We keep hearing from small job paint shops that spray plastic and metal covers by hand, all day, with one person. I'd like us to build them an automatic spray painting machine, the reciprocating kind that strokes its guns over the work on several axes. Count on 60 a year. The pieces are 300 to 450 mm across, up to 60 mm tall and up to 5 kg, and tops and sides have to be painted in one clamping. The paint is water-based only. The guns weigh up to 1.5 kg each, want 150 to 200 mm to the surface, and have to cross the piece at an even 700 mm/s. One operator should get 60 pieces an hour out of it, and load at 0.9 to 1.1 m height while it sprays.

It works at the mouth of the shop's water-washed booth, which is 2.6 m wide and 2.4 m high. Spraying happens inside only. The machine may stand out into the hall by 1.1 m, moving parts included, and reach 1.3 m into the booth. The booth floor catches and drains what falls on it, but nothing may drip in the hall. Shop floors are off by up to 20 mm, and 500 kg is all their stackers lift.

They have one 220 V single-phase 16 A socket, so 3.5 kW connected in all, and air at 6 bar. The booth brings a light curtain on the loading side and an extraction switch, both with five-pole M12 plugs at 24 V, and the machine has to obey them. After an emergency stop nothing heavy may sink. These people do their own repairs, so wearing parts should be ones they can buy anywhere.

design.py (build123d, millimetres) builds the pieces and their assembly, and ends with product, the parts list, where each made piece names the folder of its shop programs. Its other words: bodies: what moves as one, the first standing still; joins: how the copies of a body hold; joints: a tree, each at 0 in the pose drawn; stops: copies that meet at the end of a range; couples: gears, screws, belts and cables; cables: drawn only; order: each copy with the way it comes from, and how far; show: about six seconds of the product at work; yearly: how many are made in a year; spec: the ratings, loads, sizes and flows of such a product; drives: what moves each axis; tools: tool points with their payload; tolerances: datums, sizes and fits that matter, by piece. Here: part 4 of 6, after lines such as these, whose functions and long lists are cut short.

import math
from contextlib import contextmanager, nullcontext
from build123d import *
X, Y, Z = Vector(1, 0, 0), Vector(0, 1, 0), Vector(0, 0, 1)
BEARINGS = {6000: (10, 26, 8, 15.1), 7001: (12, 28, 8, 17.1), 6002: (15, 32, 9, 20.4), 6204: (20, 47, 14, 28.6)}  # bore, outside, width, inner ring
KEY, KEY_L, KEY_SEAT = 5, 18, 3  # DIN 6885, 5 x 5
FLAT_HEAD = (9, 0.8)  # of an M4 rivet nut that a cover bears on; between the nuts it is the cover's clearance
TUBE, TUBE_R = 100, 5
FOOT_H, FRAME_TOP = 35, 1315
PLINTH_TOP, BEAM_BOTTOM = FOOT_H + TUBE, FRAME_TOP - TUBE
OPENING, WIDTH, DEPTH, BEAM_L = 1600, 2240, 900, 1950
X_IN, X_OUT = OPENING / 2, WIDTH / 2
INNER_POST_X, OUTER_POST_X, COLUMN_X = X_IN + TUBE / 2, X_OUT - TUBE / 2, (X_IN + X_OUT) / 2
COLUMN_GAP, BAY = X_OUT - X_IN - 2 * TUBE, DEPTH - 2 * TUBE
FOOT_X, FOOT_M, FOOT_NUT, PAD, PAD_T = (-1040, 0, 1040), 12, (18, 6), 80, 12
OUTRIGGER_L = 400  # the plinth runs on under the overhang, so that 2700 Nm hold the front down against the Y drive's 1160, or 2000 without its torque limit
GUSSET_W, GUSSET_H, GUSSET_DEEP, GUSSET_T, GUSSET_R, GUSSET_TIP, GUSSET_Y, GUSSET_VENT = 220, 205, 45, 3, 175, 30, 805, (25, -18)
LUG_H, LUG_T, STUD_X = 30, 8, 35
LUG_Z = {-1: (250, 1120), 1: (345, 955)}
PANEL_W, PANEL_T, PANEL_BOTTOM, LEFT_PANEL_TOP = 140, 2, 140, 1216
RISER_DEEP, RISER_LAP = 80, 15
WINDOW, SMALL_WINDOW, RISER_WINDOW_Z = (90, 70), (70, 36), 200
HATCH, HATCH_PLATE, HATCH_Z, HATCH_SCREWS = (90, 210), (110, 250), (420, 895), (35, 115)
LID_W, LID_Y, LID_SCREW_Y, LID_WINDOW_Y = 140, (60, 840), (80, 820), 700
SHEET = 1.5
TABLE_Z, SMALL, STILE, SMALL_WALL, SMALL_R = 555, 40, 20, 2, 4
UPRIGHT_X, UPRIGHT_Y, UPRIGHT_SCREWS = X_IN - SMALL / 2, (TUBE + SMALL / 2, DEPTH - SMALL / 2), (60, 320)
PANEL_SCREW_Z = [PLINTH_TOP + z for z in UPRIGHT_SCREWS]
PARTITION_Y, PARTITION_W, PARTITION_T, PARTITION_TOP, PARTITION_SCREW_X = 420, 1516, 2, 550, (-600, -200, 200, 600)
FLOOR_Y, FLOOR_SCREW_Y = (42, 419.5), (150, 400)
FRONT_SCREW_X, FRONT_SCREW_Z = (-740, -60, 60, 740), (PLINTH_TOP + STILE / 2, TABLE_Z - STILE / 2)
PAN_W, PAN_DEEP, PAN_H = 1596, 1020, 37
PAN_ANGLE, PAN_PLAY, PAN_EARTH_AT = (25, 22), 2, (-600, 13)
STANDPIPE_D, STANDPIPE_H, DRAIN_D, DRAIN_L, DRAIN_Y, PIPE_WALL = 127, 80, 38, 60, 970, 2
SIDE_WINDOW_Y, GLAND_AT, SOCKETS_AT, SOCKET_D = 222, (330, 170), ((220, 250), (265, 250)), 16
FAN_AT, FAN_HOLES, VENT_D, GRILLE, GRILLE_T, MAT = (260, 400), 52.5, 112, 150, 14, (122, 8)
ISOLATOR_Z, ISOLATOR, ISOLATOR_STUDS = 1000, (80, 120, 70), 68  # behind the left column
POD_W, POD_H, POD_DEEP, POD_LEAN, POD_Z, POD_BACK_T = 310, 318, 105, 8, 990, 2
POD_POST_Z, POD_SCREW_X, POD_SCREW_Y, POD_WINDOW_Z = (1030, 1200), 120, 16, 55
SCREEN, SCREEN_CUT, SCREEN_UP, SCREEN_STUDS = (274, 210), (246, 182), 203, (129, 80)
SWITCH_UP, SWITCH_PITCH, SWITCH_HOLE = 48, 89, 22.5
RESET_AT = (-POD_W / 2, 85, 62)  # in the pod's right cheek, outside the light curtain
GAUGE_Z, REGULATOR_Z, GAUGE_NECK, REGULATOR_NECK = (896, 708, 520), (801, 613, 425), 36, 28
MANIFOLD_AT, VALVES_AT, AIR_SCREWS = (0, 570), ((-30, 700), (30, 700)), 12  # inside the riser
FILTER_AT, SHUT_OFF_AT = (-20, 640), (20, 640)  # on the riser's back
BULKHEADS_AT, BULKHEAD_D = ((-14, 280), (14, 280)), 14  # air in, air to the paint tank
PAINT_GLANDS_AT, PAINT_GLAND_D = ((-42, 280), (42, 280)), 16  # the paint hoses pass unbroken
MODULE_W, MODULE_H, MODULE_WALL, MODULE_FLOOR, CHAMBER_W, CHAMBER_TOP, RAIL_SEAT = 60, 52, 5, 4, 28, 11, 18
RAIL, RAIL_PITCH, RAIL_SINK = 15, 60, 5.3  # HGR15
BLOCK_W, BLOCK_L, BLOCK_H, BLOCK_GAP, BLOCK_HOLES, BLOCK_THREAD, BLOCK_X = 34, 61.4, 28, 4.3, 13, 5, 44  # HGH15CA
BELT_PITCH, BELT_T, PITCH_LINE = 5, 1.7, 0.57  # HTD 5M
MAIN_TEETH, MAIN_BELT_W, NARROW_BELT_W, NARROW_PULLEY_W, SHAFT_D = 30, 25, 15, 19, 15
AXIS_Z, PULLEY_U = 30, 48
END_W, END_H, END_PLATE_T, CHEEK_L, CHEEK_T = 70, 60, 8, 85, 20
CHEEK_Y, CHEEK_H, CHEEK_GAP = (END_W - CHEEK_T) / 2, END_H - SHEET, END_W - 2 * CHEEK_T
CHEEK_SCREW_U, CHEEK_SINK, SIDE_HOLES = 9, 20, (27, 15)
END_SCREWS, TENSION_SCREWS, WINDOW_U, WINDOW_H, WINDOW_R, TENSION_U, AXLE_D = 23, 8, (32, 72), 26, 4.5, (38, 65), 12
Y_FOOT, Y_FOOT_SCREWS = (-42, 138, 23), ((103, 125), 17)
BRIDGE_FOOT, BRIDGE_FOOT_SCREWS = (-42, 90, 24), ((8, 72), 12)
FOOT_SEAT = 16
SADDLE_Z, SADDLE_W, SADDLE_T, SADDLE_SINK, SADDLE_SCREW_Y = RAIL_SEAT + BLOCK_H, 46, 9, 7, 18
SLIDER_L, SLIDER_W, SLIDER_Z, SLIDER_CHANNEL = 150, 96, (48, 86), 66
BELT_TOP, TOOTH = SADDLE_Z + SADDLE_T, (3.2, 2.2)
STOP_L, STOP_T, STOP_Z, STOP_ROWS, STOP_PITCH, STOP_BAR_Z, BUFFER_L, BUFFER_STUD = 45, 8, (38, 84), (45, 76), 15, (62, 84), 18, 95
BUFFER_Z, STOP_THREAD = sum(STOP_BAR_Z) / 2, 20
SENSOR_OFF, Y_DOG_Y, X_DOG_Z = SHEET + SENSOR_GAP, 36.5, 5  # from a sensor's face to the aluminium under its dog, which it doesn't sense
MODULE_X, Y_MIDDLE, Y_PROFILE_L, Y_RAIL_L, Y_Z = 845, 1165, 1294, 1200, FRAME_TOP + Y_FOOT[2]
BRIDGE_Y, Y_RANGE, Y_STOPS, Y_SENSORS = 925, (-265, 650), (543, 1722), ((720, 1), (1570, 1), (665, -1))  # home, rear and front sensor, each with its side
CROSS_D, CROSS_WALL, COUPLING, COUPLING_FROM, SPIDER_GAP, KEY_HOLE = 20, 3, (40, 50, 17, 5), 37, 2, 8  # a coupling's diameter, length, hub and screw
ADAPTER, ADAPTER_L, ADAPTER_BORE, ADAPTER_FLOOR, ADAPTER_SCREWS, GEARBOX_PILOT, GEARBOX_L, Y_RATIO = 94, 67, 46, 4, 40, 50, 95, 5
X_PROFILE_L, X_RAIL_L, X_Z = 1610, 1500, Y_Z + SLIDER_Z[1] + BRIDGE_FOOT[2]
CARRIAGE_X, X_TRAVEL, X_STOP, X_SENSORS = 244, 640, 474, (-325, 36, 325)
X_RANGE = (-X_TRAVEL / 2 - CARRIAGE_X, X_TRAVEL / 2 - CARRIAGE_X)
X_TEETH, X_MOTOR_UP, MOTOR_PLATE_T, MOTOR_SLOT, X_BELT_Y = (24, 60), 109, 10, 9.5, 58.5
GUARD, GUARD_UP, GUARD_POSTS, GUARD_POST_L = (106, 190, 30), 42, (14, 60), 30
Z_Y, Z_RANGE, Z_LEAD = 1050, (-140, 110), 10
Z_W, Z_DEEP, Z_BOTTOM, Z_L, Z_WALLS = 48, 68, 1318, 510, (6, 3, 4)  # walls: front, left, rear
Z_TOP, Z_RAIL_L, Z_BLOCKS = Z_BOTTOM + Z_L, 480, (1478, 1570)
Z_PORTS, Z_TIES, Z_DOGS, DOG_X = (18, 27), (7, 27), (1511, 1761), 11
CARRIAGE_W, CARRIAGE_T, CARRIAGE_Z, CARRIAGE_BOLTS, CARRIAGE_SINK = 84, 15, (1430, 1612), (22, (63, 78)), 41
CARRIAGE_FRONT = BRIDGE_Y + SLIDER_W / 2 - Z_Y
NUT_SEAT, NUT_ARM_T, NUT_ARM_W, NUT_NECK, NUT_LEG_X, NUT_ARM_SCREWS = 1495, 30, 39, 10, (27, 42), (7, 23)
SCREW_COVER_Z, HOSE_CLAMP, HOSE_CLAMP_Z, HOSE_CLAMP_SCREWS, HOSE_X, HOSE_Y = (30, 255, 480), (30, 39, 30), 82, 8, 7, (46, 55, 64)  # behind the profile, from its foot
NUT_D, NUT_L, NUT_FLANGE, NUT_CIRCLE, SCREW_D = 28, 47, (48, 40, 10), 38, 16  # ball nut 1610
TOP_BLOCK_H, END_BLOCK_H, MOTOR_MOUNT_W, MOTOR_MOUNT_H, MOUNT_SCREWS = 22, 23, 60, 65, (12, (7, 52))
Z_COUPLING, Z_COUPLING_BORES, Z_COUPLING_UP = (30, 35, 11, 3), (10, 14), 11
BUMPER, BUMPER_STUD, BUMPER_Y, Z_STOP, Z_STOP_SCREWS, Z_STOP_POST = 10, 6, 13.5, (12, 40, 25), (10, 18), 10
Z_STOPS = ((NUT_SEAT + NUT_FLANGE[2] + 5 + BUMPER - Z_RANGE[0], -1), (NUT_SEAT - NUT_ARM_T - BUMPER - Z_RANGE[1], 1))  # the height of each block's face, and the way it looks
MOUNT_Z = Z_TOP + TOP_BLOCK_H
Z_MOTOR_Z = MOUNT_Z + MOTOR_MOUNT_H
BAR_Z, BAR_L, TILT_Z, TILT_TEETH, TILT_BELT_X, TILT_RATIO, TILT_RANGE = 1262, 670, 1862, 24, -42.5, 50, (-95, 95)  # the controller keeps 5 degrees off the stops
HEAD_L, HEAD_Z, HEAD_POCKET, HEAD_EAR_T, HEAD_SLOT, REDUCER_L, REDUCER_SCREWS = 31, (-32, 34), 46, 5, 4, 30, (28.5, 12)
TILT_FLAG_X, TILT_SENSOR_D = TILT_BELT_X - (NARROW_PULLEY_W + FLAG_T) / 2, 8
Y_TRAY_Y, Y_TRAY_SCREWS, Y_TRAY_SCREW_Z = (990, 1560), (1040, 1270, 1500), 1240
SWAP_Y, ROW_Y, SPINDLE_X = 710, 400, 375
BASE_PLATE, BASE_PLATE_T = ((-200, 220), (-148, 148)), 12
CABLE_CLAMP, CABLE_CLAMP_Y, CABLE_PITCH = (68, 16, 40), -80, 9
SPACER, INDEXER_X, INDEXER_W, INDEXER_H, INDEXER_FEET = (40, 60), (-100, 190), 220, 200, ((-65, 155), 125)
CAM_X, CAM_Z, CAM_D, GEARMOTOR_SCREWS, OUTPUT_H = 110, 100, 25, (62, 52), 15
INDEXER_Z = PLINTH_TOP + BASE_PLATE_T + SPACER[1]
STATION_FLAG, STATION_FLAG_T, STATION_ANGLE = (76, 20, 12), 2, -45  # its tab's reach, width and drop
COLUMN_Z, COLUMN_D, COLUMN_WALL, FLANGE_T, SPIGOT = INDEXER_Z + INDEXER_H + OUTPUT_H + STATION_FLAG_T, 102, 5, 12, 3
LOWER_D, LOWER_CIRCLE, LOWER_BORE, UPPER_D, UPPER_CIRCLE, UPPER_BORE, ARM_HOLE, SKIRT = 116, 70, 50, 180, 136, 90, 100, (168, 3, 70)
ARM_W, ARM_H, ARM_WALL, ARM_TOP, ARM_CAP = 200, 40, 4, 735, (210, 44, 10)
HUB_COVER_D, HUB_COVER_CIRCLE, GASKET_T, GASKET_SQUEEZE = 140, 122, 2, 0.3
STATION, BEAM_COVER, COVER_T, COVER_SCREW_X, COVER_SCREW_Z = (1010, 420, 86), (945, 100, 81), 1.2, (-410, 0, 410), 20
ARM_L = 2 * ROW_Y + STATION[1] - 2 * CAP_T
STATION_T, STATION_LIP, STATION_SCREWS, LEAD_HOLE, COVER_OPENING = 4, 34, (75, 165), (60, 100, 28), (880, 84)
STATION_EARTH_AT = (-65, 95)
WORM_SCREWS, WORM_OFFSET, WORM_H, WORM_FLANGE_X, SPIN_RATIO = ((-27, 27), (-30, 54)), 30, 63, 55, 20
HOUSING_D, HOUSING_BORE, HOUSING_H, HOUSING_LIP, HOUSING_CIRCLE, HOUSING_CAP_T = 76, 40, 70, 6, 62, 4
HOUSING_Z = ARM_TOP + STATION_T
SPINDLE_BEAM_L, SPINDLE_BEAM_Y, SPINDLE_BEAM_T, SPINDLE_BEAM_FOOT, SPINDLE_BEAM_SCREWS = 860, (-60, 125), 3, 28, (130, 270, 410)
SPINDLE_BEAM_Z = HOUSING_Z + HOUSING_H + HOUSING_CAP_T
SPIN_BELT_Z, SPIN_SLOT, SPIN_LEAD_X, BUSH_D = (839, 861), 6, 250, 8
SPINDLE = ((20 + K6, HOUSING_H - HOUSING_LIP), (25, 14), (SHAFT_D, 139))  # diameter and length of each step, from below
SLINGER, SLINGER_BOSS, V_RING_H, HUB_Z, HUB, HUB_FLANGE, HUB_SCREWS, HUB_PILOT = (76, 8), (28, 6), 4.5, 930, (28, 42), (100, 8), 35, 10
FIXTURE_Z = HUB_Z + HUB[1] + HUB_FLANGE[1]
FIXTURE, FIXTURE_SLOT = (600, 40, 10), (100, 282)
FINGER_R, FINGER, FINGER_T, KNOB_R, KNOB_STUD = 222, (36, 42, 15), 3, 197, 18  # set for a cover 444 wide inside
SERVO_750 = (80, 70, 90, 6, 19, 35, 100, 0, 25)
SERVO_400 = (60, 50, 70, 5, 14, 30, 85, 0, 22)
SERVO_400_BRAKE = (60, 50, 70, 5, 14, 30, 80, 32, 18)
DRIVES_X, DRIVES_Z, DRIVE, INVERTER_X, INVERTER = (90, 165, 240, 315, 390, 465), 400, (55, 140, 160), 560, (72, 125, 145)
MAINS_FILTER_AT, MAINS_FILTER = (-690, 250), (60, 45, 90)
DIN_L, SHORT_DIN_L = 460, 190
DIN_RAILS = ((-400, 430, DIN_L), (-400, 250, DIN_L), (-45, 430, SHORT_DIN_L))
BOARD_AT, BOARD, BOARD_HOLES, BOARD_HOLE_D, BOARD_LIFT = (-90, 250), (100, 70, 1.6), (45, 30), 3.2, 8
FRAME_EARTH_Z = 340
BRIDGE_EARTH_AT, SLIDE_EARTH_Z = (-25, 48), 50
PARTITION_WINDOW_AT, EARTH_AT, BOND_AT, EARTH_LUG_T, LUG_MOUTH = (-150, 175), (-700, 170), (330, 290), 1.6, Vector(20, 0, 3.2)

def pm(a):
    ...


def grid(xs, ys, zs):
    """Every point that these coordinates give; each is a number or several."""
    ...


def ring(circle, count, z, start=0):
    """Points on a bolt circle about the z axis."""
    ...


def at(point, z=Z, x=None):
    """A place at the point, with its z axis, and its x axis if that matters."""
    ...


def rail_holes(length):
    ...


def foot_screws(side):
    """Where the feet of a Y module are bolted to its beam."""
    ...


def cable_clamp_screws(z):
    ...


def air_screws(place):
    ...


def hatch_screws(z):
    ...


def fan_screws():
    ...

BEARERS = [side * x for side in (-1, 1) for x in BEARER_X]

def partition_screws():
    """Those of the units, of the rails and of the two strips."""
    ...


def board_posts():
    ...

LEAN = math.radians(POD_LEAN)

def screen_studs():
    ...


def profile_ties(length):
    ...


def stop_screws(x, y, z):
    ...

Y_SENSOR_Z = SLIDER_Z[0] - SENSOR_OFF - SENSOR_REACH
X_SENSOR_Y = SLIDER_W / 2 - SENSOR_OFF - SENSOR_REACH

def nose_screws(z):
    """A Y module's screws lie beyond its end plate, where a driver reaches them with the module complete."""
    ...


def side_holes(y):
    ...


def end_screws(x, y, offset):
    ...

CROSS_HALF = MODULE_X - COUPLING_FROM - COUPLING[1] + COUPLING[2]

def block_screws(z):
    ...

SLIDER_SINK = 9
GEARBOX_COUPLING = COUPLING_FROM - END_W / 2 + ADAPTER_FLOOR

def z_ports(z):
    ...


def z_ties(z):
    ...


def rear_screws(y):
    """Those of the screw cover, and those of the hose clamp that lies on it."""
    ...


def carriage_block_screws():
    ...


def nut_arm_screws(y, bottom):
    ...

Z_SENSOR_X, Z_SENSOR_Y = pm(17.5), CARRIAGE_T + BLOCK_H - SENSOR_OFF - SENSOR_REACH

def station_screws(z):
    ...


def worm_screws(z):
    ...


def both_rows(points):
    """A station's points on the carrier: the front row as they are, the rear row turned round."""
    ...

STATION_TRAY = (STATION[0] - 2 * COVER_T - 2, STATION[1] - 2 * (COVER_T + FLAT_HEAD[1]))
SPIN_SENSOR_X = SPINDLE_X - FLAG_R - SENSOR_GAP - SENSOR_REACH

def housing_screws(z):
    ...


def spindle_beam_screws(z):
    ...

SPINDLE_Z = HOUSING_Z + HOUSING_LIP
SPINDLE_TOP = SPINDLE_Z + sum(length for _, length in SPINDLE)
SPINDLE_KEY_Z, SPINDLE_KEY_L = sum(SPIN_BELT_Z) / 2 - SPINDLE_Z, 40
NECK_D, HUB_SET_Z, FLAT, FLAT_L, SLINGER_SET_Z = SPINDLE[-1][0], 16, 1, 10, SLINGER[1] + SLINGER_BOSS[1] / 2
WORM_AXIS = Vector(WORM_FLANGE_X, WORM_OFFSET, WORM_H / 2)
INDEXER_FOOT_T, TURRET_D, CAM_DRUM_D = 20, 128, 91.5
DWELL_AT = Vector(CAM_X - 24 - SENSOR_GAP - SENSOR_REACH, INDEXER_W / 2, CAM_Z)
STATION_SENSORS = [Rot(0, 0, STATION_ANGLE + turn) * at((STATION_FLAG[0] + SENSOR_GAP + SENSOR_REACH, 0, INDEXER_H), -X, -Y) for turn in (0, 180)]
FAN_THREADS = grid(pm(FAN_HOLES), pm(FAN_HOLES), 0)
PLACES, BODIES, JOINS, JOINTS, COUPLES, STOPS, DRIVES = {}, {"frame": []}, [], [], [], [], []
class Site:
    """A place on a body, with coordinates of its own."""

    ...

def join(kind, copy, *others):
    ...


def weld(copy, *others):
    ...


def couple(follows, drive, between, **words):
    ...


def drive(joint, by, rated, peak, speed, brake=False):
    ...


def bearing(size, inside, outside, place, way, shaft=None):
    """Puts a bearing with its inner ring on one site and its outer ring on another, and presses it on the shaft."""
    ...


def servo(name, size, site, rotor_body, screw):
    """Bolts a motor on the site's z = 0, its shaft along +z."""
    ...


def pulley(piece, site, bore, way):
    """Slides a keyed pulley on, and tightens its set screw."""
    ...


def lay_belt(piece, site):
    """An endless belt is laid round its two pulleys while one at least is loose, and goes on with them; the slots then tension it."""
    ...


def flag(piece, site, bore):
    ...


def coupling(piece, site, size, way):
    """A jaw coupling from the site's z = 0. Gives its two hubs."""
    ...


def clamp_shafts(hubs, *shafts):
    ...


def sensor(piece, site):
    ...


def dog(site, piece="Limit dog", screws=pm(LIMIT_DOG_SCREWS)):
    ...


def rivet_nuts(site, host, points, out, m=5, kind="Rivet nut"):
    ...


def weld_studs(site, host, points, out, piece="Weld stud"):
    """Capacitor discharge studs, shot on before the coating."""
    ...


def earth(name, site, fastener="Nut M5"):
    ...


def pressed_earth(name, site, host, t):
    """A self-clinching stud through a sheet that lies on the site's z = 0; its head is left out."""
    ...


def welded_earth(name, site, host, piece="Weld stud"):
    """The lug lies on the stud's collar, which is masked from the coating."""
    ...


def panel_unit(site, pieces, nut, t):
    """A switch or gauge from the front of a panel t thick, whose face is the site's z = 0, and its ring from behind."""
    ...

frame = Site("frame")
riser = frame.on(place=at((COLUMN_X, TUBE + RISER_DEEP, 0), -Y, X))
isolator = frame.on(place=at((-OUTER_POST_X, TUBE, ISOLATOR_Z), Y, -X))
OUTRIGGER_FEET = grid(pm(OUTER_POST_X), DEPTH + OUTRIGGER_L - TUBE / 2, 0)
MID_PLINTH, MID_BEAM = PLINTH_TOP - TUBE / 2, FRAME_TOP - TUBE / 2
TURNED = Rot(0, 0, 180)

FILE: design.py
def weld_frame():
    """MIG welded, ground flush on the front and powder coated; then the rivet nuts are set."""
    front = frame.put("Plinth rail", Pos(-X_OUT, TUBE / 2, MID_PLINTH))
    bearers = [weld(frame.put("Bearer", Pos(x, TUBE, MID_PLINTH), Y), front) for x in BEARERS]
    rear = weld(frame.put("Plinth rail", Pos(X_OUT, DEPTH - TUBE / 2, MID_PLINTH) * TURNED, Y), *bearers)
    for rail, y in ((front, TUBE / 2), (rear, DEPTH - TUBE / 2)):
        for x in FOOT_X:
            weld(frame.put("Foot pad", Pos(x, y, FOOT_H - PAD_T), -Z), rail)
    for x, y, _ in OUTRIGGER_FEET:
        outrigger = weld(frame.put("Outrigger", Pos(x, DEPTH, MID_PLINTH), Y), rear)
        weld(frame.put("Beam cap", at((x, DEPTH + OUTRIGGER_L, MID_PLINTH), Y, X), Y), outrigger)
        weld(frame.put("Foot pad", Pos(x, y, FOOT_H - PAD_T), -Z), outrigger)
    weld(frame.put("Indexer plate", Pos(0, SWAP_Y, PLINTH_TOP), Z), rear, *bearers[::2])
    beams, posts = {}, {}
    nuts = [(bearer, grid(x, FLOOR_SCREW_Y, PLINTH_TOP), Z) for bearer, x in zip(bearers, BEARERS)]
    for side in (-1, 1):
        inner, outer, post = side * INNER_POST_X, side * OUTER_POST_X, "Pod post" if side > 0 else "Post"
        weld(frame.put("Mitred rail", at((outer, 0, MID_PLINTH), X * side, -Z * side), X * side), front, rear)
        posts[side] = weld(frame.put(post, Pos(inner, TUBE / 2, PLINTH_TOP), Z), front)
        corner = weld(frame.put(post, Pos(outer, TUBE / 2, PLINTH_TOP), Z), front)
        if side > 0:
            channel = weld(riser.put("Riser", way=-Z), posts[side], corner)  # stitched
            nuts += [(copy, grid(x, 0, POD_POST_Z), -Y) for copy, x in ((posts[side], inner), (corner, outer))]
        else:
            weld_studs(isolator, corner, grid(0, pm(ISOLATOR_STUDS), 0), Z)
        back = weld(frame.put("Post", Pos(outer, DEPTH - TUBE / 2, PLINTH_TOP) * TURNED, Z), rear)
        weld(frame.put("Side rail", Pos(outer, TUBE, TABLE_Z - TUBE / 2), X * side, 120), corner, back)
        top = weld(frame.put("Mitred rail", Pos(outer, 0, MID_BEAM), Z, 120), corner, back)
        beams[side] = weld(frame.put("Right beam" if side > 0 else "Left beam", Pos(inner, 0, MID_BEAM), Z, 120), posts[side])
        weld(frame.put("Beam cap", at((inner, BEAM_L, MID_BEAM), Y, X), Y), beams[side])
        lie = Rot(0, 0, 0) if side > 0 else Rot(180, 0, 0)
        front_tie = weld(frame.put("Tie", Pos(side * COLUMN_X + COLUMN_GAP / 2, TUBE / 2, MID_BEAM) * TURNED * lie, Z, 120), posts[side], corner, top, beams[side])
        tie = weld(frame.put("Tie", Pos(side * COLUMN_X - COLUMN_GAP / 2, DEPTH - TUBE / 2, MID_BEAM) * lie, Z, 120), back, top, beams[side])
        for z in LUG_Z[side]:
            weld(frame.put("Panel lug", at((side * COLUMN_X, 0, z), Y, X), -Y), posts[side], corner)
        gusset = frame.on(place=at((side * (X_OUT - TUBE), GUSSET_Y + (GUSSET_DEEP if side < 0 else 0), BEAM_BOTTOM), Y * side, -X * side))
        with gusset.aside(f"gusset {side}", X - Y):
            plate = gusset.put("Gusset plate")
            strips = [weld(gusset.put(piece, place, Z), plate) for piece, place in (
                ("Gusset arch", Pos(GUSSET_W, -GUSSET_H, GUSSET_T)),
                ("Gusset tip", at((GUSSET_W - GUSSET_T, GUSSET_T - GUSSET_TIP, GUSSET_T), X, Y)),
                ("Gusset heel", at((0, GUSSET_T - GUSSET_H, GUSSET_T), -Y, X)))]
            other = weld(gusset.put("Gusset plate", Pos(0, 0, GUSSET_DEEP - GUSSET_T), Z), *strips)
        for copy in (plate, other):
            weld(copy, back, tie, beams[side])
        nuts.append((beams[side], foot_screws(side), Z, 6))
    nuts += [(copy, grid(COLUMN_X, y, FRAME_TOP), Z) for copy, y in zip((front_tie, tie), LID_SCREW_Y)]
    nuts.append((beams[1], grid(X_IN + TUBE, Y_TRAY_SCREWS, Y_TRAY_SCREW_Z), X))
    weld(frame.put("Duct", Pos(COLUMN_X, (TUBE + RISER_DEEP + DEPTH - TUBE) / 2, BEAM_BOTTOM), Z, 120), top, beams[1])
    stiles = [weld(frame.put("Stile", Pos(side * (X_IN - STILE / 2), SMALL / 2, PLINTH_TOP), -Y), front, posts[side]) for side in (-1, 1)]
    sill = weld(frame.put("Front rail", Pos(STILE - X_IN, SMALL / 2, PLINTH_TOP + STILE / 2), -Y), front, *stiles)
    centre = weld(frame.put("Centre post", Pos(0, SMALL / 2, PLINTH_TOP + STILE), -Y), sill)
    lintel = weld(frame.put("Front rail", at((X_IN - STILE, SMALL / 2, TABLE_Z - STILE / 2), -Z, -X), -Y), centre, *stiles)
    nuts += [(copy, grid(FRONT_SCREW_X, 0, z), -Y) for copy, z in zip((sill, lintel), FRONT_SCREW_Z)]
    rails = []
    for side in (-1, 1):
        stands = [weld(frame.put("Upright", Pos(side * UPRIGHT_X, y, PLINTH_TOP) * Rot(0, 0, 45 - 45 * side), Z), under) for y, under in zip(UPRIGHT_Y, (bearers[side + 2], rear))]
        rails.append(weld(frame.put("Table side", Pos(side * UPRIGHT_X, SMALL, TABLE_Z - SMALL / 2), Z), *stands, posts[side]))
        nuts += [(stand, grid(side * X_IN, y, PANEL_SCREW_Z), X * side) for stand, y in zip(stands, UPRIGHT_Y)]
        nuts.append((stands[1], grid(side * UPRIGHT_X, DEPTH, PANEL_SCREW_Z), Y))
        if side < 0:
            welded_earth("frame", frame.on(place=at((-UPRIGHT_X, UPRIGHT_Y[0] + SMALL / 2, FRAME_EARTH_Z), Y, X)), stands[0])
    middle = weld(frame.put("Upright", Pos(0, UPRIGHT_Y[1], PLINTH_TOP), Z), rear)
    hanger = weld(frame.put("Table rail", Pos(SMALL - X_IN, PARTITION_Y + SMALL / 2, TABLE_Z - SMALL / 2), Z), *rails)
    weld(frame.put("Table rail", Pos(SMALL - X_IN, UPRIGHT_Y[1], TABLE_Z - SMALL / 2), Z), middle, *rails)
    nuts += [(middle, grid(0, DEPTH, PANEL_SCREW_Z), Y), (hanger, grid(PARTITION_SCREW_X, PARTITION_Y, TABLE_Z - SMALL / 2), -Y)]
    for some in nuts:
        rivet_nuts(frame, *some)
    rivet_nuts(riser, channel, [p for z in HATCH_Z for p in hatch_screws(z)], -Z, 4)
    for k, (x, y, _) in enumerate(grid(FOOT_X, (TUBE / 2, DEPTH - TUBE / 2), 0) + OUTRIGGER_FEET):
        with frame.aside(f"foot {k + 1}", -Z, 60):
            frame.put("Levelling foot", Pos(x, y, 0))
            frame.put("Thin nut M12", Pos(x, y, FOOT_H - PAD_T - FOOT_NUT[1]), Z)


def fit_indexer():
    base = frame.on(place=Pos(0, SWAP_Y, INDEXER_Z))
    carrier = base.joint("swap", "hinge", (0, 0, 0), Z, range=[0, 180])
    along_cam = at((CAM_X, 0, CAM_Z), -Y, X)
    cam = base.on(place=along_cam).joint("swap cam", "hinge", (0, 0, 0), Z)
    motor = base.on(place=along_cam * Pos(0, 0, INDEXER_W / 2))
    for y in pm(INDEXER_FEET[1]):
        base.put("Indexer spacer", Pos(0, y, -SPACER[1]), Z)
    plate = frame.on(place=Pos(0, SWAP_Y, PLINTH_TOP + BASE_PLATE_T))
    plate.put("Cable clamp", way=Z)
    plate.screws("M5x50", cable_clamp_screws(CABLE_CLAMP[2]), Z)
    with base.aside("indexer", Z, 400):
        parts = base.step([base.copy("Indexer case"), carrier.copy("Indexer turret"), cam.copy("Indexer cam")], None)
        sensor("Dwell sensor", base.on(place=at(DWELL_AT, X, -Z)))
        for place in STATION_SENSORS:
            sensor("Station sensor", base.on(place=place))
    base.screws("M10x90", grid(INDEXER_FEET[0], pm(INDEXER_FEET[1]), INDEXER_FOOT_T), Z)
    by = motor.step([motor.copy("Gearmotor case"), motor.on("swap cam").copy("Gearmotor output")], Z, 115)
    motor.screws("M8x25", grid(*map(pm, GEARMOTOR_SCREWS), 10), Z, "Hex screw")
    carrier.put("Station flag", Pos(0, 0, INDEXER_H + OUTPUT_H) * Rot(0, 0, STATION_ANGLE), Z)
    couple("swap cam", "swap", [parts[2], parts[1]], ratio=2, unit=True)  # the mean of the cam's law
    drive("swap", by, 100, 200, 52, brake=True)  # half a turn in 3.5 s
    return motor


DIN_UNITS = {  # piece: rail, the x of each copy, and width, depth and height
    "Breaker": (0, (-585,), (36, 72, 82)), "Contactor": (0, (-535, -485), (45, 86, 78)), "Safety controller": (2, (DIN_RAILS[2][0],), (135, 114, 100)),
    "Power supply": (0, (-355,), (60, 114, 124)), "PLC": (0, (-260,), (110, 80, 90)), "Terminal strip": (1, (-510, -290), (170, 48, 50))}
wall = frame.on(place=at((0, PARTITION_Y - PARTITION_T, 0), -Y, X))


def fit_cabinet():
    frame.put("Cabinet floor", Pos(0, 0, PLINTH_TOP), Z, 450)
    frame.buttons("M5x12", grid(BEARERS, FLOOR_SCREW_Y[0], PLINTH_TOP + SHEET), Z)
    behind = wall.on(place=Pos(0, 0, -PARTITION_T))
    with frame.aside("partition", [-Y * 12, Z * 450]):
        partition = behind.put("Partition")
        for copy in behind.several("Standoff", board_posts(), Z, way=-Z) + behind.several("Stud M5x16", [(*EARTH_AT, 0)], Z, way=-Z):
            join("press", copy, partition)  # self-clinching; their heads are left out
        rivet_nuts(wall, partition, sum(partition_screws(), []), Z, 4)
        behind.put("Small grommet", Pos(*PARTITION_WINDOW_AT, 0), Z)
    frame.buttons("M5x12", grid(BEARERS, FLOOR_SCREW_Y[1], PLINTH_TOP + SHEET + PARTITION_T), Z)
    wall.buttons("M5x12", grid(PARTITION_SCREW_X, TABLE_Z - SMALL / 2, 0), Z)
    for side, place in ((1, Location()), (-1, at((0, 0, SHEET), -Z, -X))):
        wall.put("Partition strip", place, [Z * 40, -X * side * 100, Y * 450])
    wall.buttons("M4x10", [(x, y, SHEET) for x, y, _ in partition_screws()[2]], Z)
    earth("partition", wall.on(place=Pos(*EARTH_AT, 0)))
    for piece, places in (("Servo drive", [(x, DRIVES_Z) for x in DRIVES_X]), ("Inverter", [(INVERTER_X, DRIVES_Z)]), ("Mains filter", [MAINS_FILTER_AT])):
        wall.step([wall.copy(piece, Pos(*place, 0)) for place in places], Z)
    wall.screws("M4x12", [(x, y, 3) for x, y, _ in partition_screws()[0]], Z)
    for k, (x, z, length) in enumerate(DIN_RAILS):
        with wall.aside(f"rail {k + 1}", Z):
            rail = wall.put("DIN rail" if length == DIN_L else "Short DIN rail", Pos(x, z, 0))
            for piece, (row, places, _) in DIN_UNITS.items():
                for place in places if row == k else ():
                    join("clamp", wall.put(piece, Pos(place, z, 0), X, DIN_L + 100), rail)
    wall.buttons("M4x10", [(x, y, 1) for x, y, _ in partition_screws()[1]], Z)
    wall.put("Interface board", Pos(*BOARD_AT, BOARD_LIFT), Z)
    wall.buttons("M3x6", [(x, y, BOARD_LIFT + BOARD[2]) for x, y, _ in board_posts()], Z)


left_side = frame.on(place=at((-X_IN - SHEET, 0, 0), X, Y))
right_side = frame.on(place=at((X_IN, 0, 0), X, Y))


def fit_filter(site, screw):
    """A grille with its mat, on the outside of a side panel; the screws stand in it with their heads on its face."""
    site.step([site.copy("Filter grille"), site.copy("Filter mat")], Z)
    site.buttons(screw, [(x, y, GRILLE_T) for x, y, _ in FAN_THREADS], Z)


def fit_panels():
    for side in (-1, 1):
        frame.put("Front panel", at((side * OPENING / 4, 0, 0), -Y, X), -Y)
    frame.buttons("M5x12", grid(FRONT_SCREW_X, -SHEET, FRONT_SCREW_Z), -Y)
    with left_side.aside("left side", -Z):
        panel = left_side.put("Left side")
        pressed_earth("left side", left_side.on(place=Pos(*BOND_AT, 0) * Rot(0, 0, -90)), panel, SHEET)
        left_side.put("Fan", Pos(*FAN_AT, SHEET), Z)
        fit_filter(left_side.on(place=at((*FAN_AT, 0), -Z, -X)), "M4x25")
        for place in SOCKETS_AT:
            panel_unit(left_side.on(place=at((*place, 0), -Z)), ("Socket",), "Ring nut", SHEET)
        panel_unit(left_side.on(place=at((*GLAND_AT, 0), -Z)), ("Gland",), "Gland nut", SHEET)
    left_side.buttons("M5x12", grid(UPRIGHT_Y, PANEL_SCREW_Z, 0), -Z, [-Z * 150, X * 100, Y * 600])
    with right_side.aside("right side", Z):
        right_side.put("Right side")
        right_side.put("Grommet", Pos(SIDE_WINDOW_Y, RISER_WINDOW_Z, 0), Z)
        fit_filter(right_side.on(place=Pos(*FAN_AT, SHEET)), "M4x20")
        right_side.several("Nut M4", fan_screws(), -Z, 20)
    right_side.buttons("M5x12", grid(UPRIGHT_Y, PANEL_SCREW_Z, SHEET), Z, [Z * 35, X * 100, Y * 600])
    frame.put("Rear panel", at((0, DEPTH + SHEET, 0), -Y, X), Y)
    frame.buttons("M5x12", grid((-UPRIGHT_X, 0, UPRIGHT_X), DEPTH + SHEET, PANEL_SCREW_Z), Y)
    with frame.aside("pan", [Z * 70, -Y * 1100]):
        pan = frame.put("Pan", Pos(0, PAN_DEEP / 2, TABLE_Z))
        weld(frame.put("Standpipe", Pos(0, SWAP_Y, TABLE_Z + SHEET), Z), pan)  # TIG
        weld(frame.put("Drain", Pos(0, DRAIN_Y, TABLE_Z - DRAIN_L), -Z), pan)
        front = frame.on(place=Pos(0, SMALL + PAN_PLAY, TABLE_Z))
        angle = weld(front.put("Pan angle", way=-Z), pan)  # stitched
        weld(frame.put("Pan angle", Pos(0, DEPTH - SMALL - PAN_PLAY, TABLE_Z) * TURNED, -Z), pan)
        pressed_earth("pan", front.on(place=at((PAN_EARTH_AT[0], 0, -PAN_EARTH_AT[1]), Y, -Z)), angle, SHEET)
    join("rests", pan, "Front rail-2", "Table side-1", "Table side-2", "Table rail-1", "Table rail-2")


air_panel = frame.on(place=at((COLUMN_X, -PANEL_T, 0), -Y, X))
pod = frame.on(place=at((COLUMN_X, -POD_DEEP, POD_Z), (0, math.cos(LEAN), -math.sin(LEAN)), -X))


def behind_riser(place):
    return riser.on(place=at((*place, 0), -Z, -X))


def fit_columns():
    isolator.step([isolator.copy("Isolator"), isolator.copy("Isolator handle")], Z)
    isolator.several("Flange nut", grid(0, pm(ISOLATOR_STUDS), 3), Z, 20)
    riser.put("Grommet", Pos(0, RISER_WINDOW_Z, 0), Z, 220)
    for piece, place in (("Air manifold", MANIFOLD_AT), *(("Trigger valve", place) for place in VALVES_AT)):
        riser.put(piece, Pos(*place, SHEET), Z, 220)
        riser.buttons("M4x8", air_screws(place), -Z)
    for piece, place in (("Air filter", FILTER_AT), ("Shut-off valve", SHUT_OFF_AT)):
        behind_riser(place).put(piece, way=Z)
        riser.buttons("M4x8", [(x, y, SHEET) for x, y, _ in air_screws(place)], Z)
    for places, piece, nut in ((BULKHEADS_AT, "Bulkhead fitting", "Bulkhead nut"), (PAINT_GLANDS_AT, "Paint gland", "Ring nut")):
        for place in places:
            panel_unit(behind_riser(place), (piece,), nut, SHEET)
    for side, face, piece in ((-1, air_panel.on(place=Pos(-2 * COLUMN_X, 0, 0)), "Left panel"), (1, air_panel, "Air panel")):
        with face.aside(piece.lower(), Z):
            panel = face.put(piece)
            weld_studs(face, panel, grid(pm(STUD_X), LUG_Z[side], -PANEL_T), -Z)
            for gauge, regulator in zip(GAUGE_Z, REGULATOR_Z) if side > 0 else ():
                panel_unit(face.on(place=Pos(0, gauge, 0)), ("Gauge", "Dial", "Pointer"), "Gauge nut", PANEL_T)
                face.step([face.copy(part, Pos(0, regulator, -PANEL_T)) for part in ("Regulator", "Regulator knob")], -Z)
                face.put("Regulator nut", Pos(0, regulator, 0), Z)
        face.several("Flange nut", grid(pm(STUD_X), LUG_Z[side], -PANEL_T - LUG_T), -Z, 20)
    for z in HATCH_Z:
        hatch = behind_riser((0, z))
        hatch.put("Hatch", way=Z)
        hatch.buttons("M4x10", [(x, y, SHEET) for x, y, _ in hatch_screws(0)], Z)
    with frame.aside("lid", [Z * 8, X * 30, Z * 80]):
        frame.put("Duct lid", Pos(COLUMN_X, 0, FRAME_TOP))
        frame.put("Grommet", Pos(COLUMN_X, LID_WINDOW_Y, FRAME_TOP), Z)
    frame.screws("M5x12", grid(COLUMN_X, LID_SCREW_Y, FRAME_TOP + SHEET), Z)
    back = frame.on(place=at((COLUMN_X, 0, POD_Z), -Y, X))
    with back.aside("pod back", Z):
        plate = back.put("Pod back")
        for y, out in ((SHEET + FLAT_HEAD[1], -Y), (POD_H - SHEET - FLAT_HEAD[1], Y)):
            rivet_nuts(back, plate, grid(pm(POD_SCREW_X), y, POD_SCREW_Y), out, 4, "Flat rivet nut")
        back.put("Small grommet", Pos(0, POD_WINDOW_Z, 0), Z)
    frame.buttons("M5x12", grid((INNER_POST_X, OUTER_POST_X), -POD_BACK_T, POD_POST_Z), -Y)
    with frame.aside("pod", -Y):
        pod.put("Pod")
        screen = pod.on(place=at((0, SCREEN_UP, 0), -Z, -X))
        screen.step([screen.copy("Touchscreen"), screen.copy("Display")], Z)
        screen.several("Nut M4", [(x, y, -SHEET) for x, y, _ in screen_studs()], -Z, 20)
        for x, pieces in ((SWITCH_PITCH, ("Selector", "Selector handle")), (0, ("Selector", "Selector handle")), (-SWITCH_PITCH, ("Stop switch", "Stop button"))):
            panel_unit(pod.on(place=at((x, SWITCH_UP, 0), -Z, -X)), pieces, "Switch nut", SHEET)
        panel_unit(pod.on(place=at(RESET_AT, -X)), ("Reset switch", "Reset button"), "Switch nut", SHEET)
    for z, out in ((POD_Z, -Z), (POD_Z + POD_H, Z)):
        frame.buttons("M4x10", grid([COLUMN_X + x for x in pm(POD_SCREW_X)], -POD_SCREW_Y, z), out)


def fit_spindle(station, spin, x):
    """One spindle in its housing, bolted on the station's tray from below."""
    fixed, turning = (site.on(place=Pos(x, 0, 0)) for site in (station, spin))
    width = BEARINGS[6204][2]
    with fixed.aside(f"{spin.body} housing", Z):
        fixed.put("Spindle housing", Pos(0, 0, HOUSING_Z))
        with fixed.aside(f"{spin.body} spindle", Z):
            spindle = turning.put("Spindle", Pos(0, 0, SPINDLE_Z))
            bearing(6204, turning, fixed, Pos(0, 0, HOUSING_Z + HOUSING_H - width), -Z, spindle)
            fixed.put("Spindle sleeve", Pos(0, 0, SPINDLE_Z + width), -Z)
            bearing(6204, turning, fixed, Pos(0, 0, SPINDLE_Z), -Z, spindle)
        turning.put("Long key", Pos(SHAFT_D / 2 - KEY_SEAT, 0, SPINDLE_Z + SPINDLE_KEY_Z), X, 10)
    fixed.screws("M6x16", ring(HOUSING_CIRCLE, 4, ARM_TOP, 45), -Z)
    return spindle, turning


def fit_spindle_beam(station, right):
    """With the home sensor, and its flag on the right spindle."""
    top = SPINDLE_BEAM_Z + SPINDLE_BEAM_T
    station.several("Housing cap", grid(pm(SPINDLE_X), 0, HOUSING_Z + HOUSING_H), Z, 160)  # they shut the outer rings in their H7 bores
    with station.aside(f"{right.body} beam", Z, 240):
        station.put("Spindle beam", Pos(0, 0, SPINDLE_BEAM_Z))
        station.put("Lead bush", Pos(SPIN_LEAD_X, 0, top), Z)
        sensor("Spin sensor", station.on(place=at((SPIN_SENSOR_X, 0, top), X, Y)))
    station.buttons("M5x12", spindle_beam_screws(HOUSING_Z + SPINDLE_BEAM_T), Z)
    station.screws("M5x20", housing_screws(top), Z)
    flag("Spindle flag", right.on(place=Pos(0, 0, SPINDLE_TOP - SPINDLE[-1][1])), SHAFT_D)


def fit_fixture(turning, spindle):
    cover_top = ARM_TOP + STATION[2] + BEAM_COVER[2]
    join("press", turning.put("V ring", Pos(0, 0, cover_top), Z, 70), spindle)
    turning.put("Slinger", Pos(0, 0, cover_top + 1), Z, 70)
    turning.screws("M3x6", [(NECK_D / 2 + 6, 0, cover_top + 1 + SLINGER_SET_Z)], X, "Set screw")
    with turning.aside(f"{turning.body} fixture", Z):
        turning.put("Fixture hub", Pos(0, 0, HUB_Z))
        turning.put("Fixture bar", Pos(0, 0, FIXTURE_Z), Z)
        turning.put("Fixture bar", at((0, 0, FIXTURE_Z + FIXTURE[2]), -Z, Y), Z)
        turning.screws("M5x16", ring(2 * HUB_SCREWS, 4, HUB_Z + HUB[1]), -Z)
        for turn in range(0, 360, 90):
            arm = turning.on(place=Rot(0, 0, turn) * Pos(0, 0, FIXTURE_Z + FIXTURE[2]))
            with arm.aside(f"{turning.body} stop {turn}", Z):
                join("press", arm.put("Fixture stop", Pos(FINGER_R, 0, 0) * TURNED), arm.put("Clinch nut", Pos(KNOB_R, 0, FINGER_T), Z))
        turning.several("Star knob", ring(2 * KNOB_R, 4, FIXTURE_Z), -Z, 20)
    turning.screws("M6x6", [(NECK_D / 2 - FLAT + 6, 0, HUB_Z + HUB_SET_Z)], X, "Set screw")


def fit_carrier():
    hub = Site("swap", Pos(0, SWAP_Y, 0))
    bottom = ARM_TOP - ARM_H
    with hub.aside("arm and column", Z, 250):
        arm = hub.put("Swap arm", Pos(0, 0, ARM_TOP))
        floor = weld(hub.put("Arm floor", Pos(0, 0, bottom), -Z), arm)  # stitched
        for side in (-1, 1):
            weld(hub.put("Arm cap", at((0, side * ARM_L / 2, ARM_TOP - ARM_CAP[1] / 2), Y * side, X), Y * side), arm, floor)
        weld_studs(hub, arm, both_rows([(*STATION_EARTH_AT, ARM_TOP)]), Z)
        rivet_nuts(hub, arm, both_rows(station_screws(ARM_TOP) + worm_screws(ARM_TOP)), Z, 6)
        rivet_nuts(hub, floor, ring(UPPER_CIRCLE, 8, bottom, 22.5), -Z, 6)
        with hub.aside("column", -Z):
            column = hub.put("Column", Pos(0, 0, COLUMN_Z + FLANGE_T))
            upper = weld(hub.put("Upper flange", Pos(0, 0, bottom - FLANGE_T), Z), column)
            weld(hub.put("Lower flange", Pos(0, 0, COLUMN_Z), -Z), column)
            weld(hub.put("Skirt", Pos(0, 0, bottom - FLANGE_T - SKIRT[2]), -Z, 300), upper)
        hub.screws("M6x25", ring(UPPER_CIRCLE, 8, bottom - FLANGE_T, 22.5), -Z)
    hub.screws("M8x30", ring(LOWER_CIRCLE, 6, COLUMN_Z + FLANGE_T + SPIGOT), Z)
    sealed = ARM_TOP + GASKET_T - GASKET_SQUEEZE
    hub.put("Hub gasket", Pos(0, 0, ARM_TOP), Z)
    hub.put("Hub cover", Pos(0, 0, sealed), Z)
    hub.buttons("M4x8", ring(HUB_COVER_CIRCLE, 4, sealed + SHEET), Z)
    for row, place in (("front", Pos(0, -ROW_Y, 0)), ("rear", Pos(0, ROW_Y, 0) * TURNED)):
        station = hub.on(place=place)
        names = (f"{row} spin", f"{row} twin")
        with station.aside(f"{row} tray", Z):
            base = station.put("Station tray", Pos(0, 0, ARM_TOP))
            for out in (Y, -Y):
                rivet_nuts(station, base, grid(COVER_SCREW_X, out.Y * STATION_TRAY[1] / 2, ARM_TOP + COVER_SCREW_Z), out, 4, "Flat rivet nut")
            rivet_nuts(station, base, spindle_beam_screws(HOUSING_Z), Z)
            spindles = [fit_spindle(station, station.joint(name, "hinge", (x, 0, HOUSING_Z), Z), x) for name, x in zip(names, pm(SPINDLE_X))]
        station.screws("M6x16", station_screws(HOUSING_Z), Z)
        earth(row, station.on(place=Pos(*STATION_EARTH_AT, HOUSING_Z)))
        station.put("Lead grommet", Pos(*LEAD_HOLE[:2], HOUSING_Z), Z)
        box = station.on(place=Pos(0, 0, HOUSING_Z))
        output = box.joint(f"{row} wheel", "hinge", (0, 0, 0), Z)
        motor = box.on(place=at(WORM_AXIS, -X, Z))
        rotor = motor.joint(f"{row} rotor", "hinge", (0, 0, 0), Z)
        with station.aside(f"{row} drive", Z):
            _, worm, wheel = box.step([box.copy("Worm case"), rotor.copy("Worm"), output.copy("Worm wheel")], None)
            by = servo("Spin", SERVO_400, motor, rotor.body, "M5x16")
        box.screws("M6x60", worm_screws(WORM_H - 20), Z)
        fit_spindle_beam(station, spindles[1][1])
        pairs = []
        for side, z, (_, turning) in zip(pm(1), SPIN_BELT_Z, spindles):
            with station.aside(f"{turning.body} belt", Z, 160):
                wheels = [pulley("Gearbox pulley", station.on(output.body, Pos(0, 0, z)), SERVO_400[4], None), pulley("Spindle pulley", turning.on(place=Pos(0, 0, z)), SHAFT_D, Z)]
                pairs.append((wheels, lay_belt("Spin belt", station.on(place=at((0, 0, z), Z, X * side)))))
        couple(output.body, names[0], pairs[0][0], belt=pairs[0][1])
        couple(names[1], output.body, pairs[1][0][::-1], belt=pairs[1][1])
        couple(rotor.body, output.body, [worm, wheel], ratio=SPIN_RATIO, unit=True)
        drive(names[0], by, 17, 24, 360)  # the gearbox sets the rated torque, the two belts the peak
        with station.aside(f"{row} cover", Z, 240):
            cover = station.put("Station cover", at((0, 0, ARM_TOP + STATION[2]), -Z, X))
            weld(station.put("Box beam", at((0, 0, ARM_TOP + STATION[2] + BEAM_COVER[2]), -Z, X), Z), cover)  # TIG, tight all round
        for out in (Y, -Y):
            station.buttons("M4x10", grid(COVER_SCREW_X, out.Y * STATION[1] / 2, ARM_TOP + COVER_SCREW_Z), out)
        for spindle, turning in spindles:
            fit_fixture(turning, spindle)


def fit_guide(site, moving, name, length, places):
    """A rail on the site's z = 0, and its two blocks, run on from its end with their grease nipples outward."""
    site.put(f"{name} rail", way=Z)
    site.screws("M4x16", grid(rail_holes(length), 0, RAIL - RAIL_SINK), Z)
    for x, turn in zip(sorted(places), (180, 0)):
        moving.put(f"{name} block", Pos(x, 0, 0) * Rot(0, 0, turn), [X * (length / 2 + BLOCK_L / 2 + 8 - x), Z * 60])


def close_end(end, plate):
    end.put(plate, Pos(CHEEK_L, 0, 0), X)
    end.screws("M4x12", end_screws(CHEEK_L + END_PLATE_T - 4.4, pm(CHEEK_Y), END_SCREWS), X)


def fit_module(site, name, length, rail, rail_length, carriage, offset, shaft_body, shaft, shaft_way):
    """A belt module on its profile and feet: guide, saddle, both ends and the belt. The drive is at +x."""
    drive_end, idler_end = site.on(place=Pos(length / 2, 0, 0)), site.on(place=TURNED * Pos(length / 2, 0, 0))
    moving = site.on(carriage, Pos(offset, 0, 0))
    site.buttons("M5x30", profile_ties(length), Z)
    fit_guide(site.on(place=Pos(0, 0, RAIL_SEAT)), site.on(carriage, Pos(0, 0, RAIL_SEAT)), rail, rail_length, [offset + x for x in pm(BLOCK_X)])
    saddle = moving.put("Saddle", Pos(0, 0, SADDLE_Z), Z)
    moving.buttons("M4x6", block_screws(BELT_TOP - SADDLE_SINK), Z)
    centre = Vector(PULLEY_U, 0, AXIS_Z)
    axis = at(centre, Y * shaft_way, Z)
    turning = (drive_end.on(shaft_body) if shaft_body in BODIES else drive_end.joint(shaft_body, "hinge", centre, Y)).on(place=axis)
    with drive_end.aside(f"{name} drive end", Z):
        spindle = turning.put(shaft)
        turning.put("Key", Pos(SHAFT_D / 2 - KEY_SEAT, 0, 0), X, 10)
        wheel = pulley("Main pulley", turning, SHAFT_D, -Z)
        for side, piece in ((1, "Left cheek"), (-1, "Right cheek")):
            rings = bearing(6002, drive_end.on(shaft_body), drive_end, at(centre + Y * side * CHEEK_GAP / 2, Y * side), Y * side, spindle)
            join("press", drive_end.put(piece, Pos(0, side * CHEEK_Y, 0), Y * side, 80), rings[1])
        close_end(drive_end, "End plate")
    idling = idler_end.joint(f"{name} idler", "hinge", centre, -Y)
    with idler_end.aside(f"{name} idler end", Z):
        axle = idler_end.put("Idler axle", at(centre - Y * END_W / 2, Y))
        _, idler = idler_end.step([idler_end.copy("Idler hub", at(centre, Y)), idling.copy("Idler wheel", at(centre, Y))], Y)
        for side in (-1, 1):
            join("press", idler_end.put("Tension block", Pos(centre + Y * side * CHEEK_Y) * Rot(90 + 90 * side, 0, 0), Y * side), axle)
            idler_end.put("Idler cheek", Pos(0, side * CHEEK_Y, 0), Y * side)
        close_end(idler_end, "Tension plate")
        idler_end.screws("M5x30", end_screws(CHEEK_L + END_PLATE_T - 5, pm(CHEEK_Y), TENSION_SCREWS), X)
    for end in (drive_end, idler_end):
        end.screws("M6x50", grid(CHEEK_SCREW_U, pm(CHEEK_Y), CHEEK_H - CHEEK_SINK), Z)
    belt = site.put(f"{rail} belt", at((-length / 2 - PULLEY_U, 0, AXIS_Z), -Y, X), in_place="threaded")  # an open belt with both ends in the saddle, drawn as a loop
    for end in (drive_end, idler_end):
        end.put("End cover", Pos(0, 0, CHEEK_H), Z)
        end.buttons("M3x6", grid(PULLEY_U, pm(CHEEK_Y), END_H), Z)
    couple(idling.body, shaft_body, [idler, wheel], belt=belt)
    return drive_end, idler_end, moving, turning, spindle, dict(between=[wheel, saddle], belt=belt, ratio=360 / (MAIN_TEETH * BELT_PITCH))


def fit_slider(moving, piece, place=Location(), dogs=()):
    with moving.aside(f"{piece} {len(PLACES.get(piece, [])) + 1}", Z) if dogs else nullcontext():
        copy = moving.put(piece, place, None if dogs else Z)
        for side in dogs:
            dog(moving.on(place=at((0, side * Y_DOG_Y, SLIDER_Z[0]), -Z, -X * side)))
    moving.screws("M5x30", grid(pm(BLOCK_X), pm(SADDLE_SCREW_Y), SLIDER_Z[1] - SLIDER_SINK), Z)
    return copy

def fit_stop(site, joint, limit, x, tip, slider_copy):
    """A buffer in a yoke that straddles the module; its tip meets the slider at the limit."""
    sides, toward = [site.on(place=Pos(x, 0, 0) * Rot(0, 0, turn)) for turn in (0, 180)], X * math.copysign(1, tip - x)
    with site.aside(f"{joint} stop {limit}", Z):
        sides[tip < x].put("Stop bar")
        for side in sides:
            side.put("Stop cheek", Pos(0, MODULE_W / 2, 0), Y)
            side.screws("M4x12", stop_screws(0, MODULE_W / 2 + STOP_T - 4.4, STOP_ROWS[1]), Y)
        buffer = site.put("Buffer", at((tip, 0, BUFFER_Z), toward), toward, BUFFER_STUD + 10)
        site.put("Nut M8", at(Vector(x, 0, BUFFER_Z) - toward * STOP_L / 2, -toward), -toward)
    for side in sides:
        side.screws("M4x8", stop_screws(0, MODULE_W / 2 + STOP_T - 4.4, STOP_ROWS[0]), Y, way=[Y * 25, Z * 100])
    STOPS.append({"joint": joint, "at": limit, "between": [slider_copy, buffer]})


def fit_y_axis():
    """Each module is built on the bench and goes on as one; the shims that level its feet are left out."""
    frame.joint("Y", "slide", (MODULE_X, BRIDGE_Y, Y_Z + BELT_TOP), Y, range=list(Y_RANGE))
    for side, name in ((-1, "left"), (1, "right")):
        site = frame.on(place=at((side * MODULE_X, Y_MIDDLE, Y_Z), Z, Y))
        ends = [site.on(place=Rot(0, 0, turn) * Pos(Y_PROFILE_L / 2, 0, 0)) for turn in (0, 180)]
        with site.aside(f"{name} module", Z if side < 0 else [-Y * 25, Z * 150]):
            site.put(f"{name.title()} profile")
            for end in ends:
                end.put("Module foot", way=-Z)
            drive_end, _, moving, turning, shaft, belt_drive = fit_module(site, name, Y_PROFILE_L, "Y", Y_RAIL_L, "Y", BRIDGE_Y - Y_MIDDLE, "Y shaft", f"{name.title()} shaft", -1)
            slider_copy = fit_slider(moving, "Y slider", Rot(0, 0, 90 - 90 * side), pm(1) if side > 0 else ())
        for end in ends:
            end.screws("M6x30", nose_screws(FOOT_SEAT - Y_FOOT[2]), Z)
        if side < 0:
            near = coupling("Coupling", turning.on(place=Pos(0, 0, COUPLING_FROM) * Rot(0, 0, -90)), COUPLING, Z)
            cross = turning.put("Cross shaft", Pos(0, 0, MODULE_X - CROSS_HALF), Z)
            clamp_shafts(near, shaft, cross)
            far = coupling("Coupling", turning.on(place=at((0, 0, 2 * MODULE_X - COUPLING_FROM), -Z, Y)), COUPLING, -Z)
    clamp_shafts(far, shaft, cross)
    couple("Y shaft", "Y", **belt_drive)
    outer = drive_end.on(place=at((PULLEY_U, -END_W / 2, AXIS_Z), -Y, X))
    outer.put("Gearbox adapter", way=Z)
    outer.screws("M5x30", grid(pm(SIDE_HOLES[0]), pm(SIDE_HOLES[1]), 18), Z)
    hubs = coupling("Coupling", outer.on("Y shaft", Pos(0, 0, GEARBOX_COUPLING)), COUPLING, Z)
    motor = outer.on(place=at((0, 0, ADAPTER_L + GEARBOX_L), -Z, X))
    rotor = motor.joint("Y rotor", "hinge", (0, 0, 0), Z)
    _, sun, output = motor.step([motor.copy("Planetary case"), rotor.copy("Planetary sun"), motor.on("Y shaft").copy("Planetary carrier")], -Z)
    motor.screws("M6x20", grid(pm(ADAPTER_SCREWS), pm(ADAPTER_SCREWS), GEARBOX_L - 10), -Z)
    clamp_shafts(hubs, shaft, output)
    couple("Y rotor", "Y shaft", [sun, output], ratio=Y_RATIO, unit=True)
    drive("Y", servo("Axis", SERVO_750, motor, "Y rotor", "M6x20"), 470, 1400, 800)  # its torque limit is set to 800 N, for the couplings
    for limit, y, way in zip(Y_RANGE, Y_STOPS, (-1, 1)):
        fit_stop(site, "Y", limit, y - Y_MIDDLE, BRIDGE_Y + limit + way * SLIDER_L / 2 - Y_MIDDLE, slider_copy)
    for y, side in Y_SENSORS:
        sensor("Y sensor", site.on(place=at((y - Y_MIDDLE, side * MODULE_W / 2, Y_SENSOR_Z), Z, X * side)))


bridge = Site("Y", Pos(0, BRIDGE_Y, X_Z))
carriage = Site("X", Pos(CARRIAGE_X, BRIDGE_Y, X_Z))


def fit_x_axis():
    bridge.joint("X", "slide", (CARRIAGE_X, 0, BELT_TOP), X, range=list(X_RANGE))
    for turn in (0, 180):
        end = bridge.on(place=Rot(0, 0, turn) * Pos(X_PROFILE_L / 2, 0, 0))
        end.put("Bridge foot", way=Z)
        end.screws("M6x30", grid(BRIDGE_FOOT_SCREWS[0], pm(BRIDGE_FOOT_SCREWS[1]), FOOT_SEAT - BRIDGE_FOOT[2]), Z)
    bridge.put("Bridge profile", way=Z)
    drive_end, idler_end, _, turning, _, belt_drive = fit_module(bridge, "bridge", X_PROFILE_L, "X", X_RAIL_L, "X", CARRIAGE_X, "X shaft", "Bridge shaft", 1)
    slider_copy = fit_slider(carriage, "X slider")
    couple("X shaft", "X", **belt_drive)
    for end, side in ((drive_end, -1), (idler_end, 1)):
        face = end.on(place=at((PULLEY_U, side * END_W / 2, AXIS_Z), Y * side, X))
        face.put("Side cover", way=Z)
        end.buttons("M5x8", side_holes(side * (END_W / 2 + SHEET)), Y * side)
    plate = drive_end.on(place=at((PULLEY_U, END_W / 2, AXIS_Z), Y, -X))
    plate.put("Motor plate", way=Z)
    plate.buttons("M5x20", grid(pm(SIDE_HOLES[0]), pm(SIDE_HOLES[1]), MOTOR_PLATE_T), Z)
    earth("bridge", plate.on(place=at((*BRIDGE_EARTH_AT, 0), -Z, -X)), "Button screw M5x10")
    motor = plate.on(place=Pos(0, X_MOTOR_UP, 0) * Rot(0, 0, 90))
    by = servo("Axis", SERVO_750, motor, "X rotor", "M6x16")
    turning.put("Key", Pos(SHAFT_D / 2 - KEY_SEAT, 0, X_BELT_Y), X, 10)
    with plate.aside("motor belt", Z):
        large = pulley("Large pulley", turning.on(place=Pos(0, 0, X_BELT_Y)), SHAFT_D, None)
        small = pulley("Motor pulley", motor.on("X rotor", Pos(0, 0, X_BELT_Y - END_W / 2)), SERVO_750[4], Z)
        couple("X rotor", "X shaft", [small, large], belt=lay_belt("Motor belt", plate.on(place=at((0, X_MOTOR_UP, X_BELT_Y - END_W / 2), Z, -Y))))
    posts, top = (pm(GUARD_POSTS[0]), GUARD_POSTS[1]), MOTOR_PLATE_T + GUARD_POST_L + SHEET
    plate.several("Guard post", grid(*posts, MOTOR_PLATE_T), Z)
    plate.put("Belt guard", at((0, GUARD_UP, top), -Z, -X), Z)
    plate.buttons("M4x8", grid(*posts, top), Z)
    drive("X", by, 235, 700, 800)
    for limit, way in zip(X_RANGE, (-1, 1)):
        fit_stop(bridge, "X", limit, way * X_STOP, way * (X_TRAVEL + SLIDER_L) / 2, slider_copy)
    for x in X_SENSORS:
        sensor("X sensor", bridge.on(place=at((x, X_SENSOR_Y, 0), Y, X)))


slide = Site("Z", Pos(CARRIAGE_X, Z_Y, 0))
gun_bar = Site("tilt", Pos(CARRIAGE_X, Z_Y, BAR_Z))
tilt_sensor = slide.on(place=Pos(TILT_FLAG_X, 0, TILT_Z + HEAD_POCKET / 2))


def fit_z_axis():
    held = slide.on("X")
    held.joint("Z", "slide", (0, -Z_DEEP / 2 - RAIL, Z_BLOCKS[0]), Z, range=list(Z_RANGE))
    turning = slide.joint("Z screw", "hinge", (0, 0, Z_TOP), Z)
    slide.joint("tilt", "hinge", (0, 0, BAR_Z), X, range=list(TILT_RANGE))
    mount, plate = slide.on(place=Pos(0, 0, MOUNT_Z)), held.on(place=Pos(0, CARRIAGE_FRONT, CARRIAGE_Z[0]))
    middle, width = Z_BOTTOM + Z_L / 2, BEARINGS[7001][2]
    with slide.aside("Z slide", Y):
        slide.put("Z profile", Pos(0, 0, Z_BOTTOM))
        face = at((0, -Z_DEEP / 2, middle), -Y, Z)
        for side, z in zip(pm(1), Z_DOGS):
            dog(slide.on(place=at((side * DOG_X, -Z_DEEP / 2, z), -Y, -Z * side)), "Sensor dog", 0)
        fit_guide(slide.on(place=face), held.on(place=face), "Z", Z_RAIL_L, [z - middle for z in Z_BLOCKS])
        with slide.aside("ball screw", Z, Z_L):
            screw, nut = slide.step([turning.copy("Ball screw", Pos(0, 0, Z_BOTTOM)), held.copy("Ball nut", Pos(0, 0, NUT_SEAT))], None)
            arm = held.put("Nut arm", Pos(0, 0, NUT_SEAT - NUT_ARM_T), -Z, 200)
            heads = held.screws("M5x20", ring(NUT_CIRCLE, 4, NUT_SEAT + NUT_FLANGE[2], 45), Z)
        for limit, (z, way), meets in zip(Z_RANGE, Z_STOPS, (heads[1], arm)):
            stop = slide.on(place=at((Z_WALLS[1] - Z_W / 2, 0, z), Z * way, X))
            with stop.aside(f"Z stop {limit}", -Z, 220):
                stop.put("Z stop")
                bumpers = stop.several("Bumper", grid(Z_STOP[0] / 2, pm(BUMPER_Y), 0), Z)
            stop.buttons("M5x12", grid(-Z_WALLS[1], pm(Z_STOP_SCREWS[0]), -Z_STOP_SCREWS[1]), -X)
            STOPS.append({"joint": "Z", "at": limit, "between": [meets, bumpers[0]]})
        slide.put("Top block", Pos(0, 0, Z_TOP), Z)
        slide.screws("M5x30", z_ports(MOUNT_Z - 6), Z)
        for k in (2, 1):
            bearing(7001, turning, slide, Pos(0, 0, MOUNT_Z - SPIGOT - k * width), Z, screw)  # H7 outside: the motor mount shuts them in
        turning.put("Lock nut", Pos(0, 0, MOUNT_Z - SPIGOT), Z)
        bearing(6000, turning, slide, Pos(0, 0, Z_BOTTOM - BEARINGS[6000][2]), -Z, screw)  # each bearing is pressed while the screw's other end is bare for the anvil
        slide.put("End block", Pos(0, 0, Z_BOTTOM - END_BLOCK_H), -Z)
        slide.screws("M5x30", z_ports(Z_BOTTOM - END_BLOCK_H + 6), -Z)
        mount.put("Motor mount", way=Z)
        mount.screws("M5x30", z_ties(20), Z)
        hubs = coupling("Z coupling", mount.on("Z screw", Pos(0, 0, Z_COUPLING_UP) * Rot(0, 0, -90)), Z_COUPLING, Z)
        by = servo("Z", SERVO_400_BRAKE, slide.on(place=at((0, 0, Z_MOTOR_Z), -Z, -Y)), "Z screw", "M5x20")
        clamp_shafts(hubs, screw, by[1])
        foot, rear = slide.on(place=Pos(0, 0, Z_BOTTOM)), Z_DEEP / 2 + SHEET
        foot.put("Screw cover", way=Y)
        foot.buttons("M4x6", rear_screws(rear)[0], Y)
        foot.put("Hose clamp", way=Y)
        foot.screws("M4x45", rear_screws(rear + HOSE_CLAMP[1])[1], Y)
        plate.put("Carriage plate", way=-Y)
        plate.screws("M4x12", [(x, CARRIAGE_T / 2, z) for x, _, z in carriage_block_screws()], -Y)
        plate.screws("M5x20", nut_arm_screws(5.5, NUT_SEAT - NUT_ARM_T - CARRIAGE_Z[0]), -Y)
        for x in Z_SENSOR_X:
            sensor("Z sensor", plate.on(place=at((x, Z_SENSOR_Y, CARRIAGE_Z[1] - CARRIAGE_Z[0]), Y, -X)))
        dog(plate.on(place=at((0, 0, X_DOG_Z), -Y, X)))
        fit_tilt()
    carriage.screws("M6x65", grid(pm(CARRIAGE_BOLTS[0]), CARRIAGE_SINK - SLIDER_W / 2, CARRIAGE_BOLTS[1]), -Y)
    couple("Z screw", "Z", [screw, nut], ratio=360 / Z_LEAD, unit=True)
    drive("Z", by, 700, 2100, 300, brake=True)
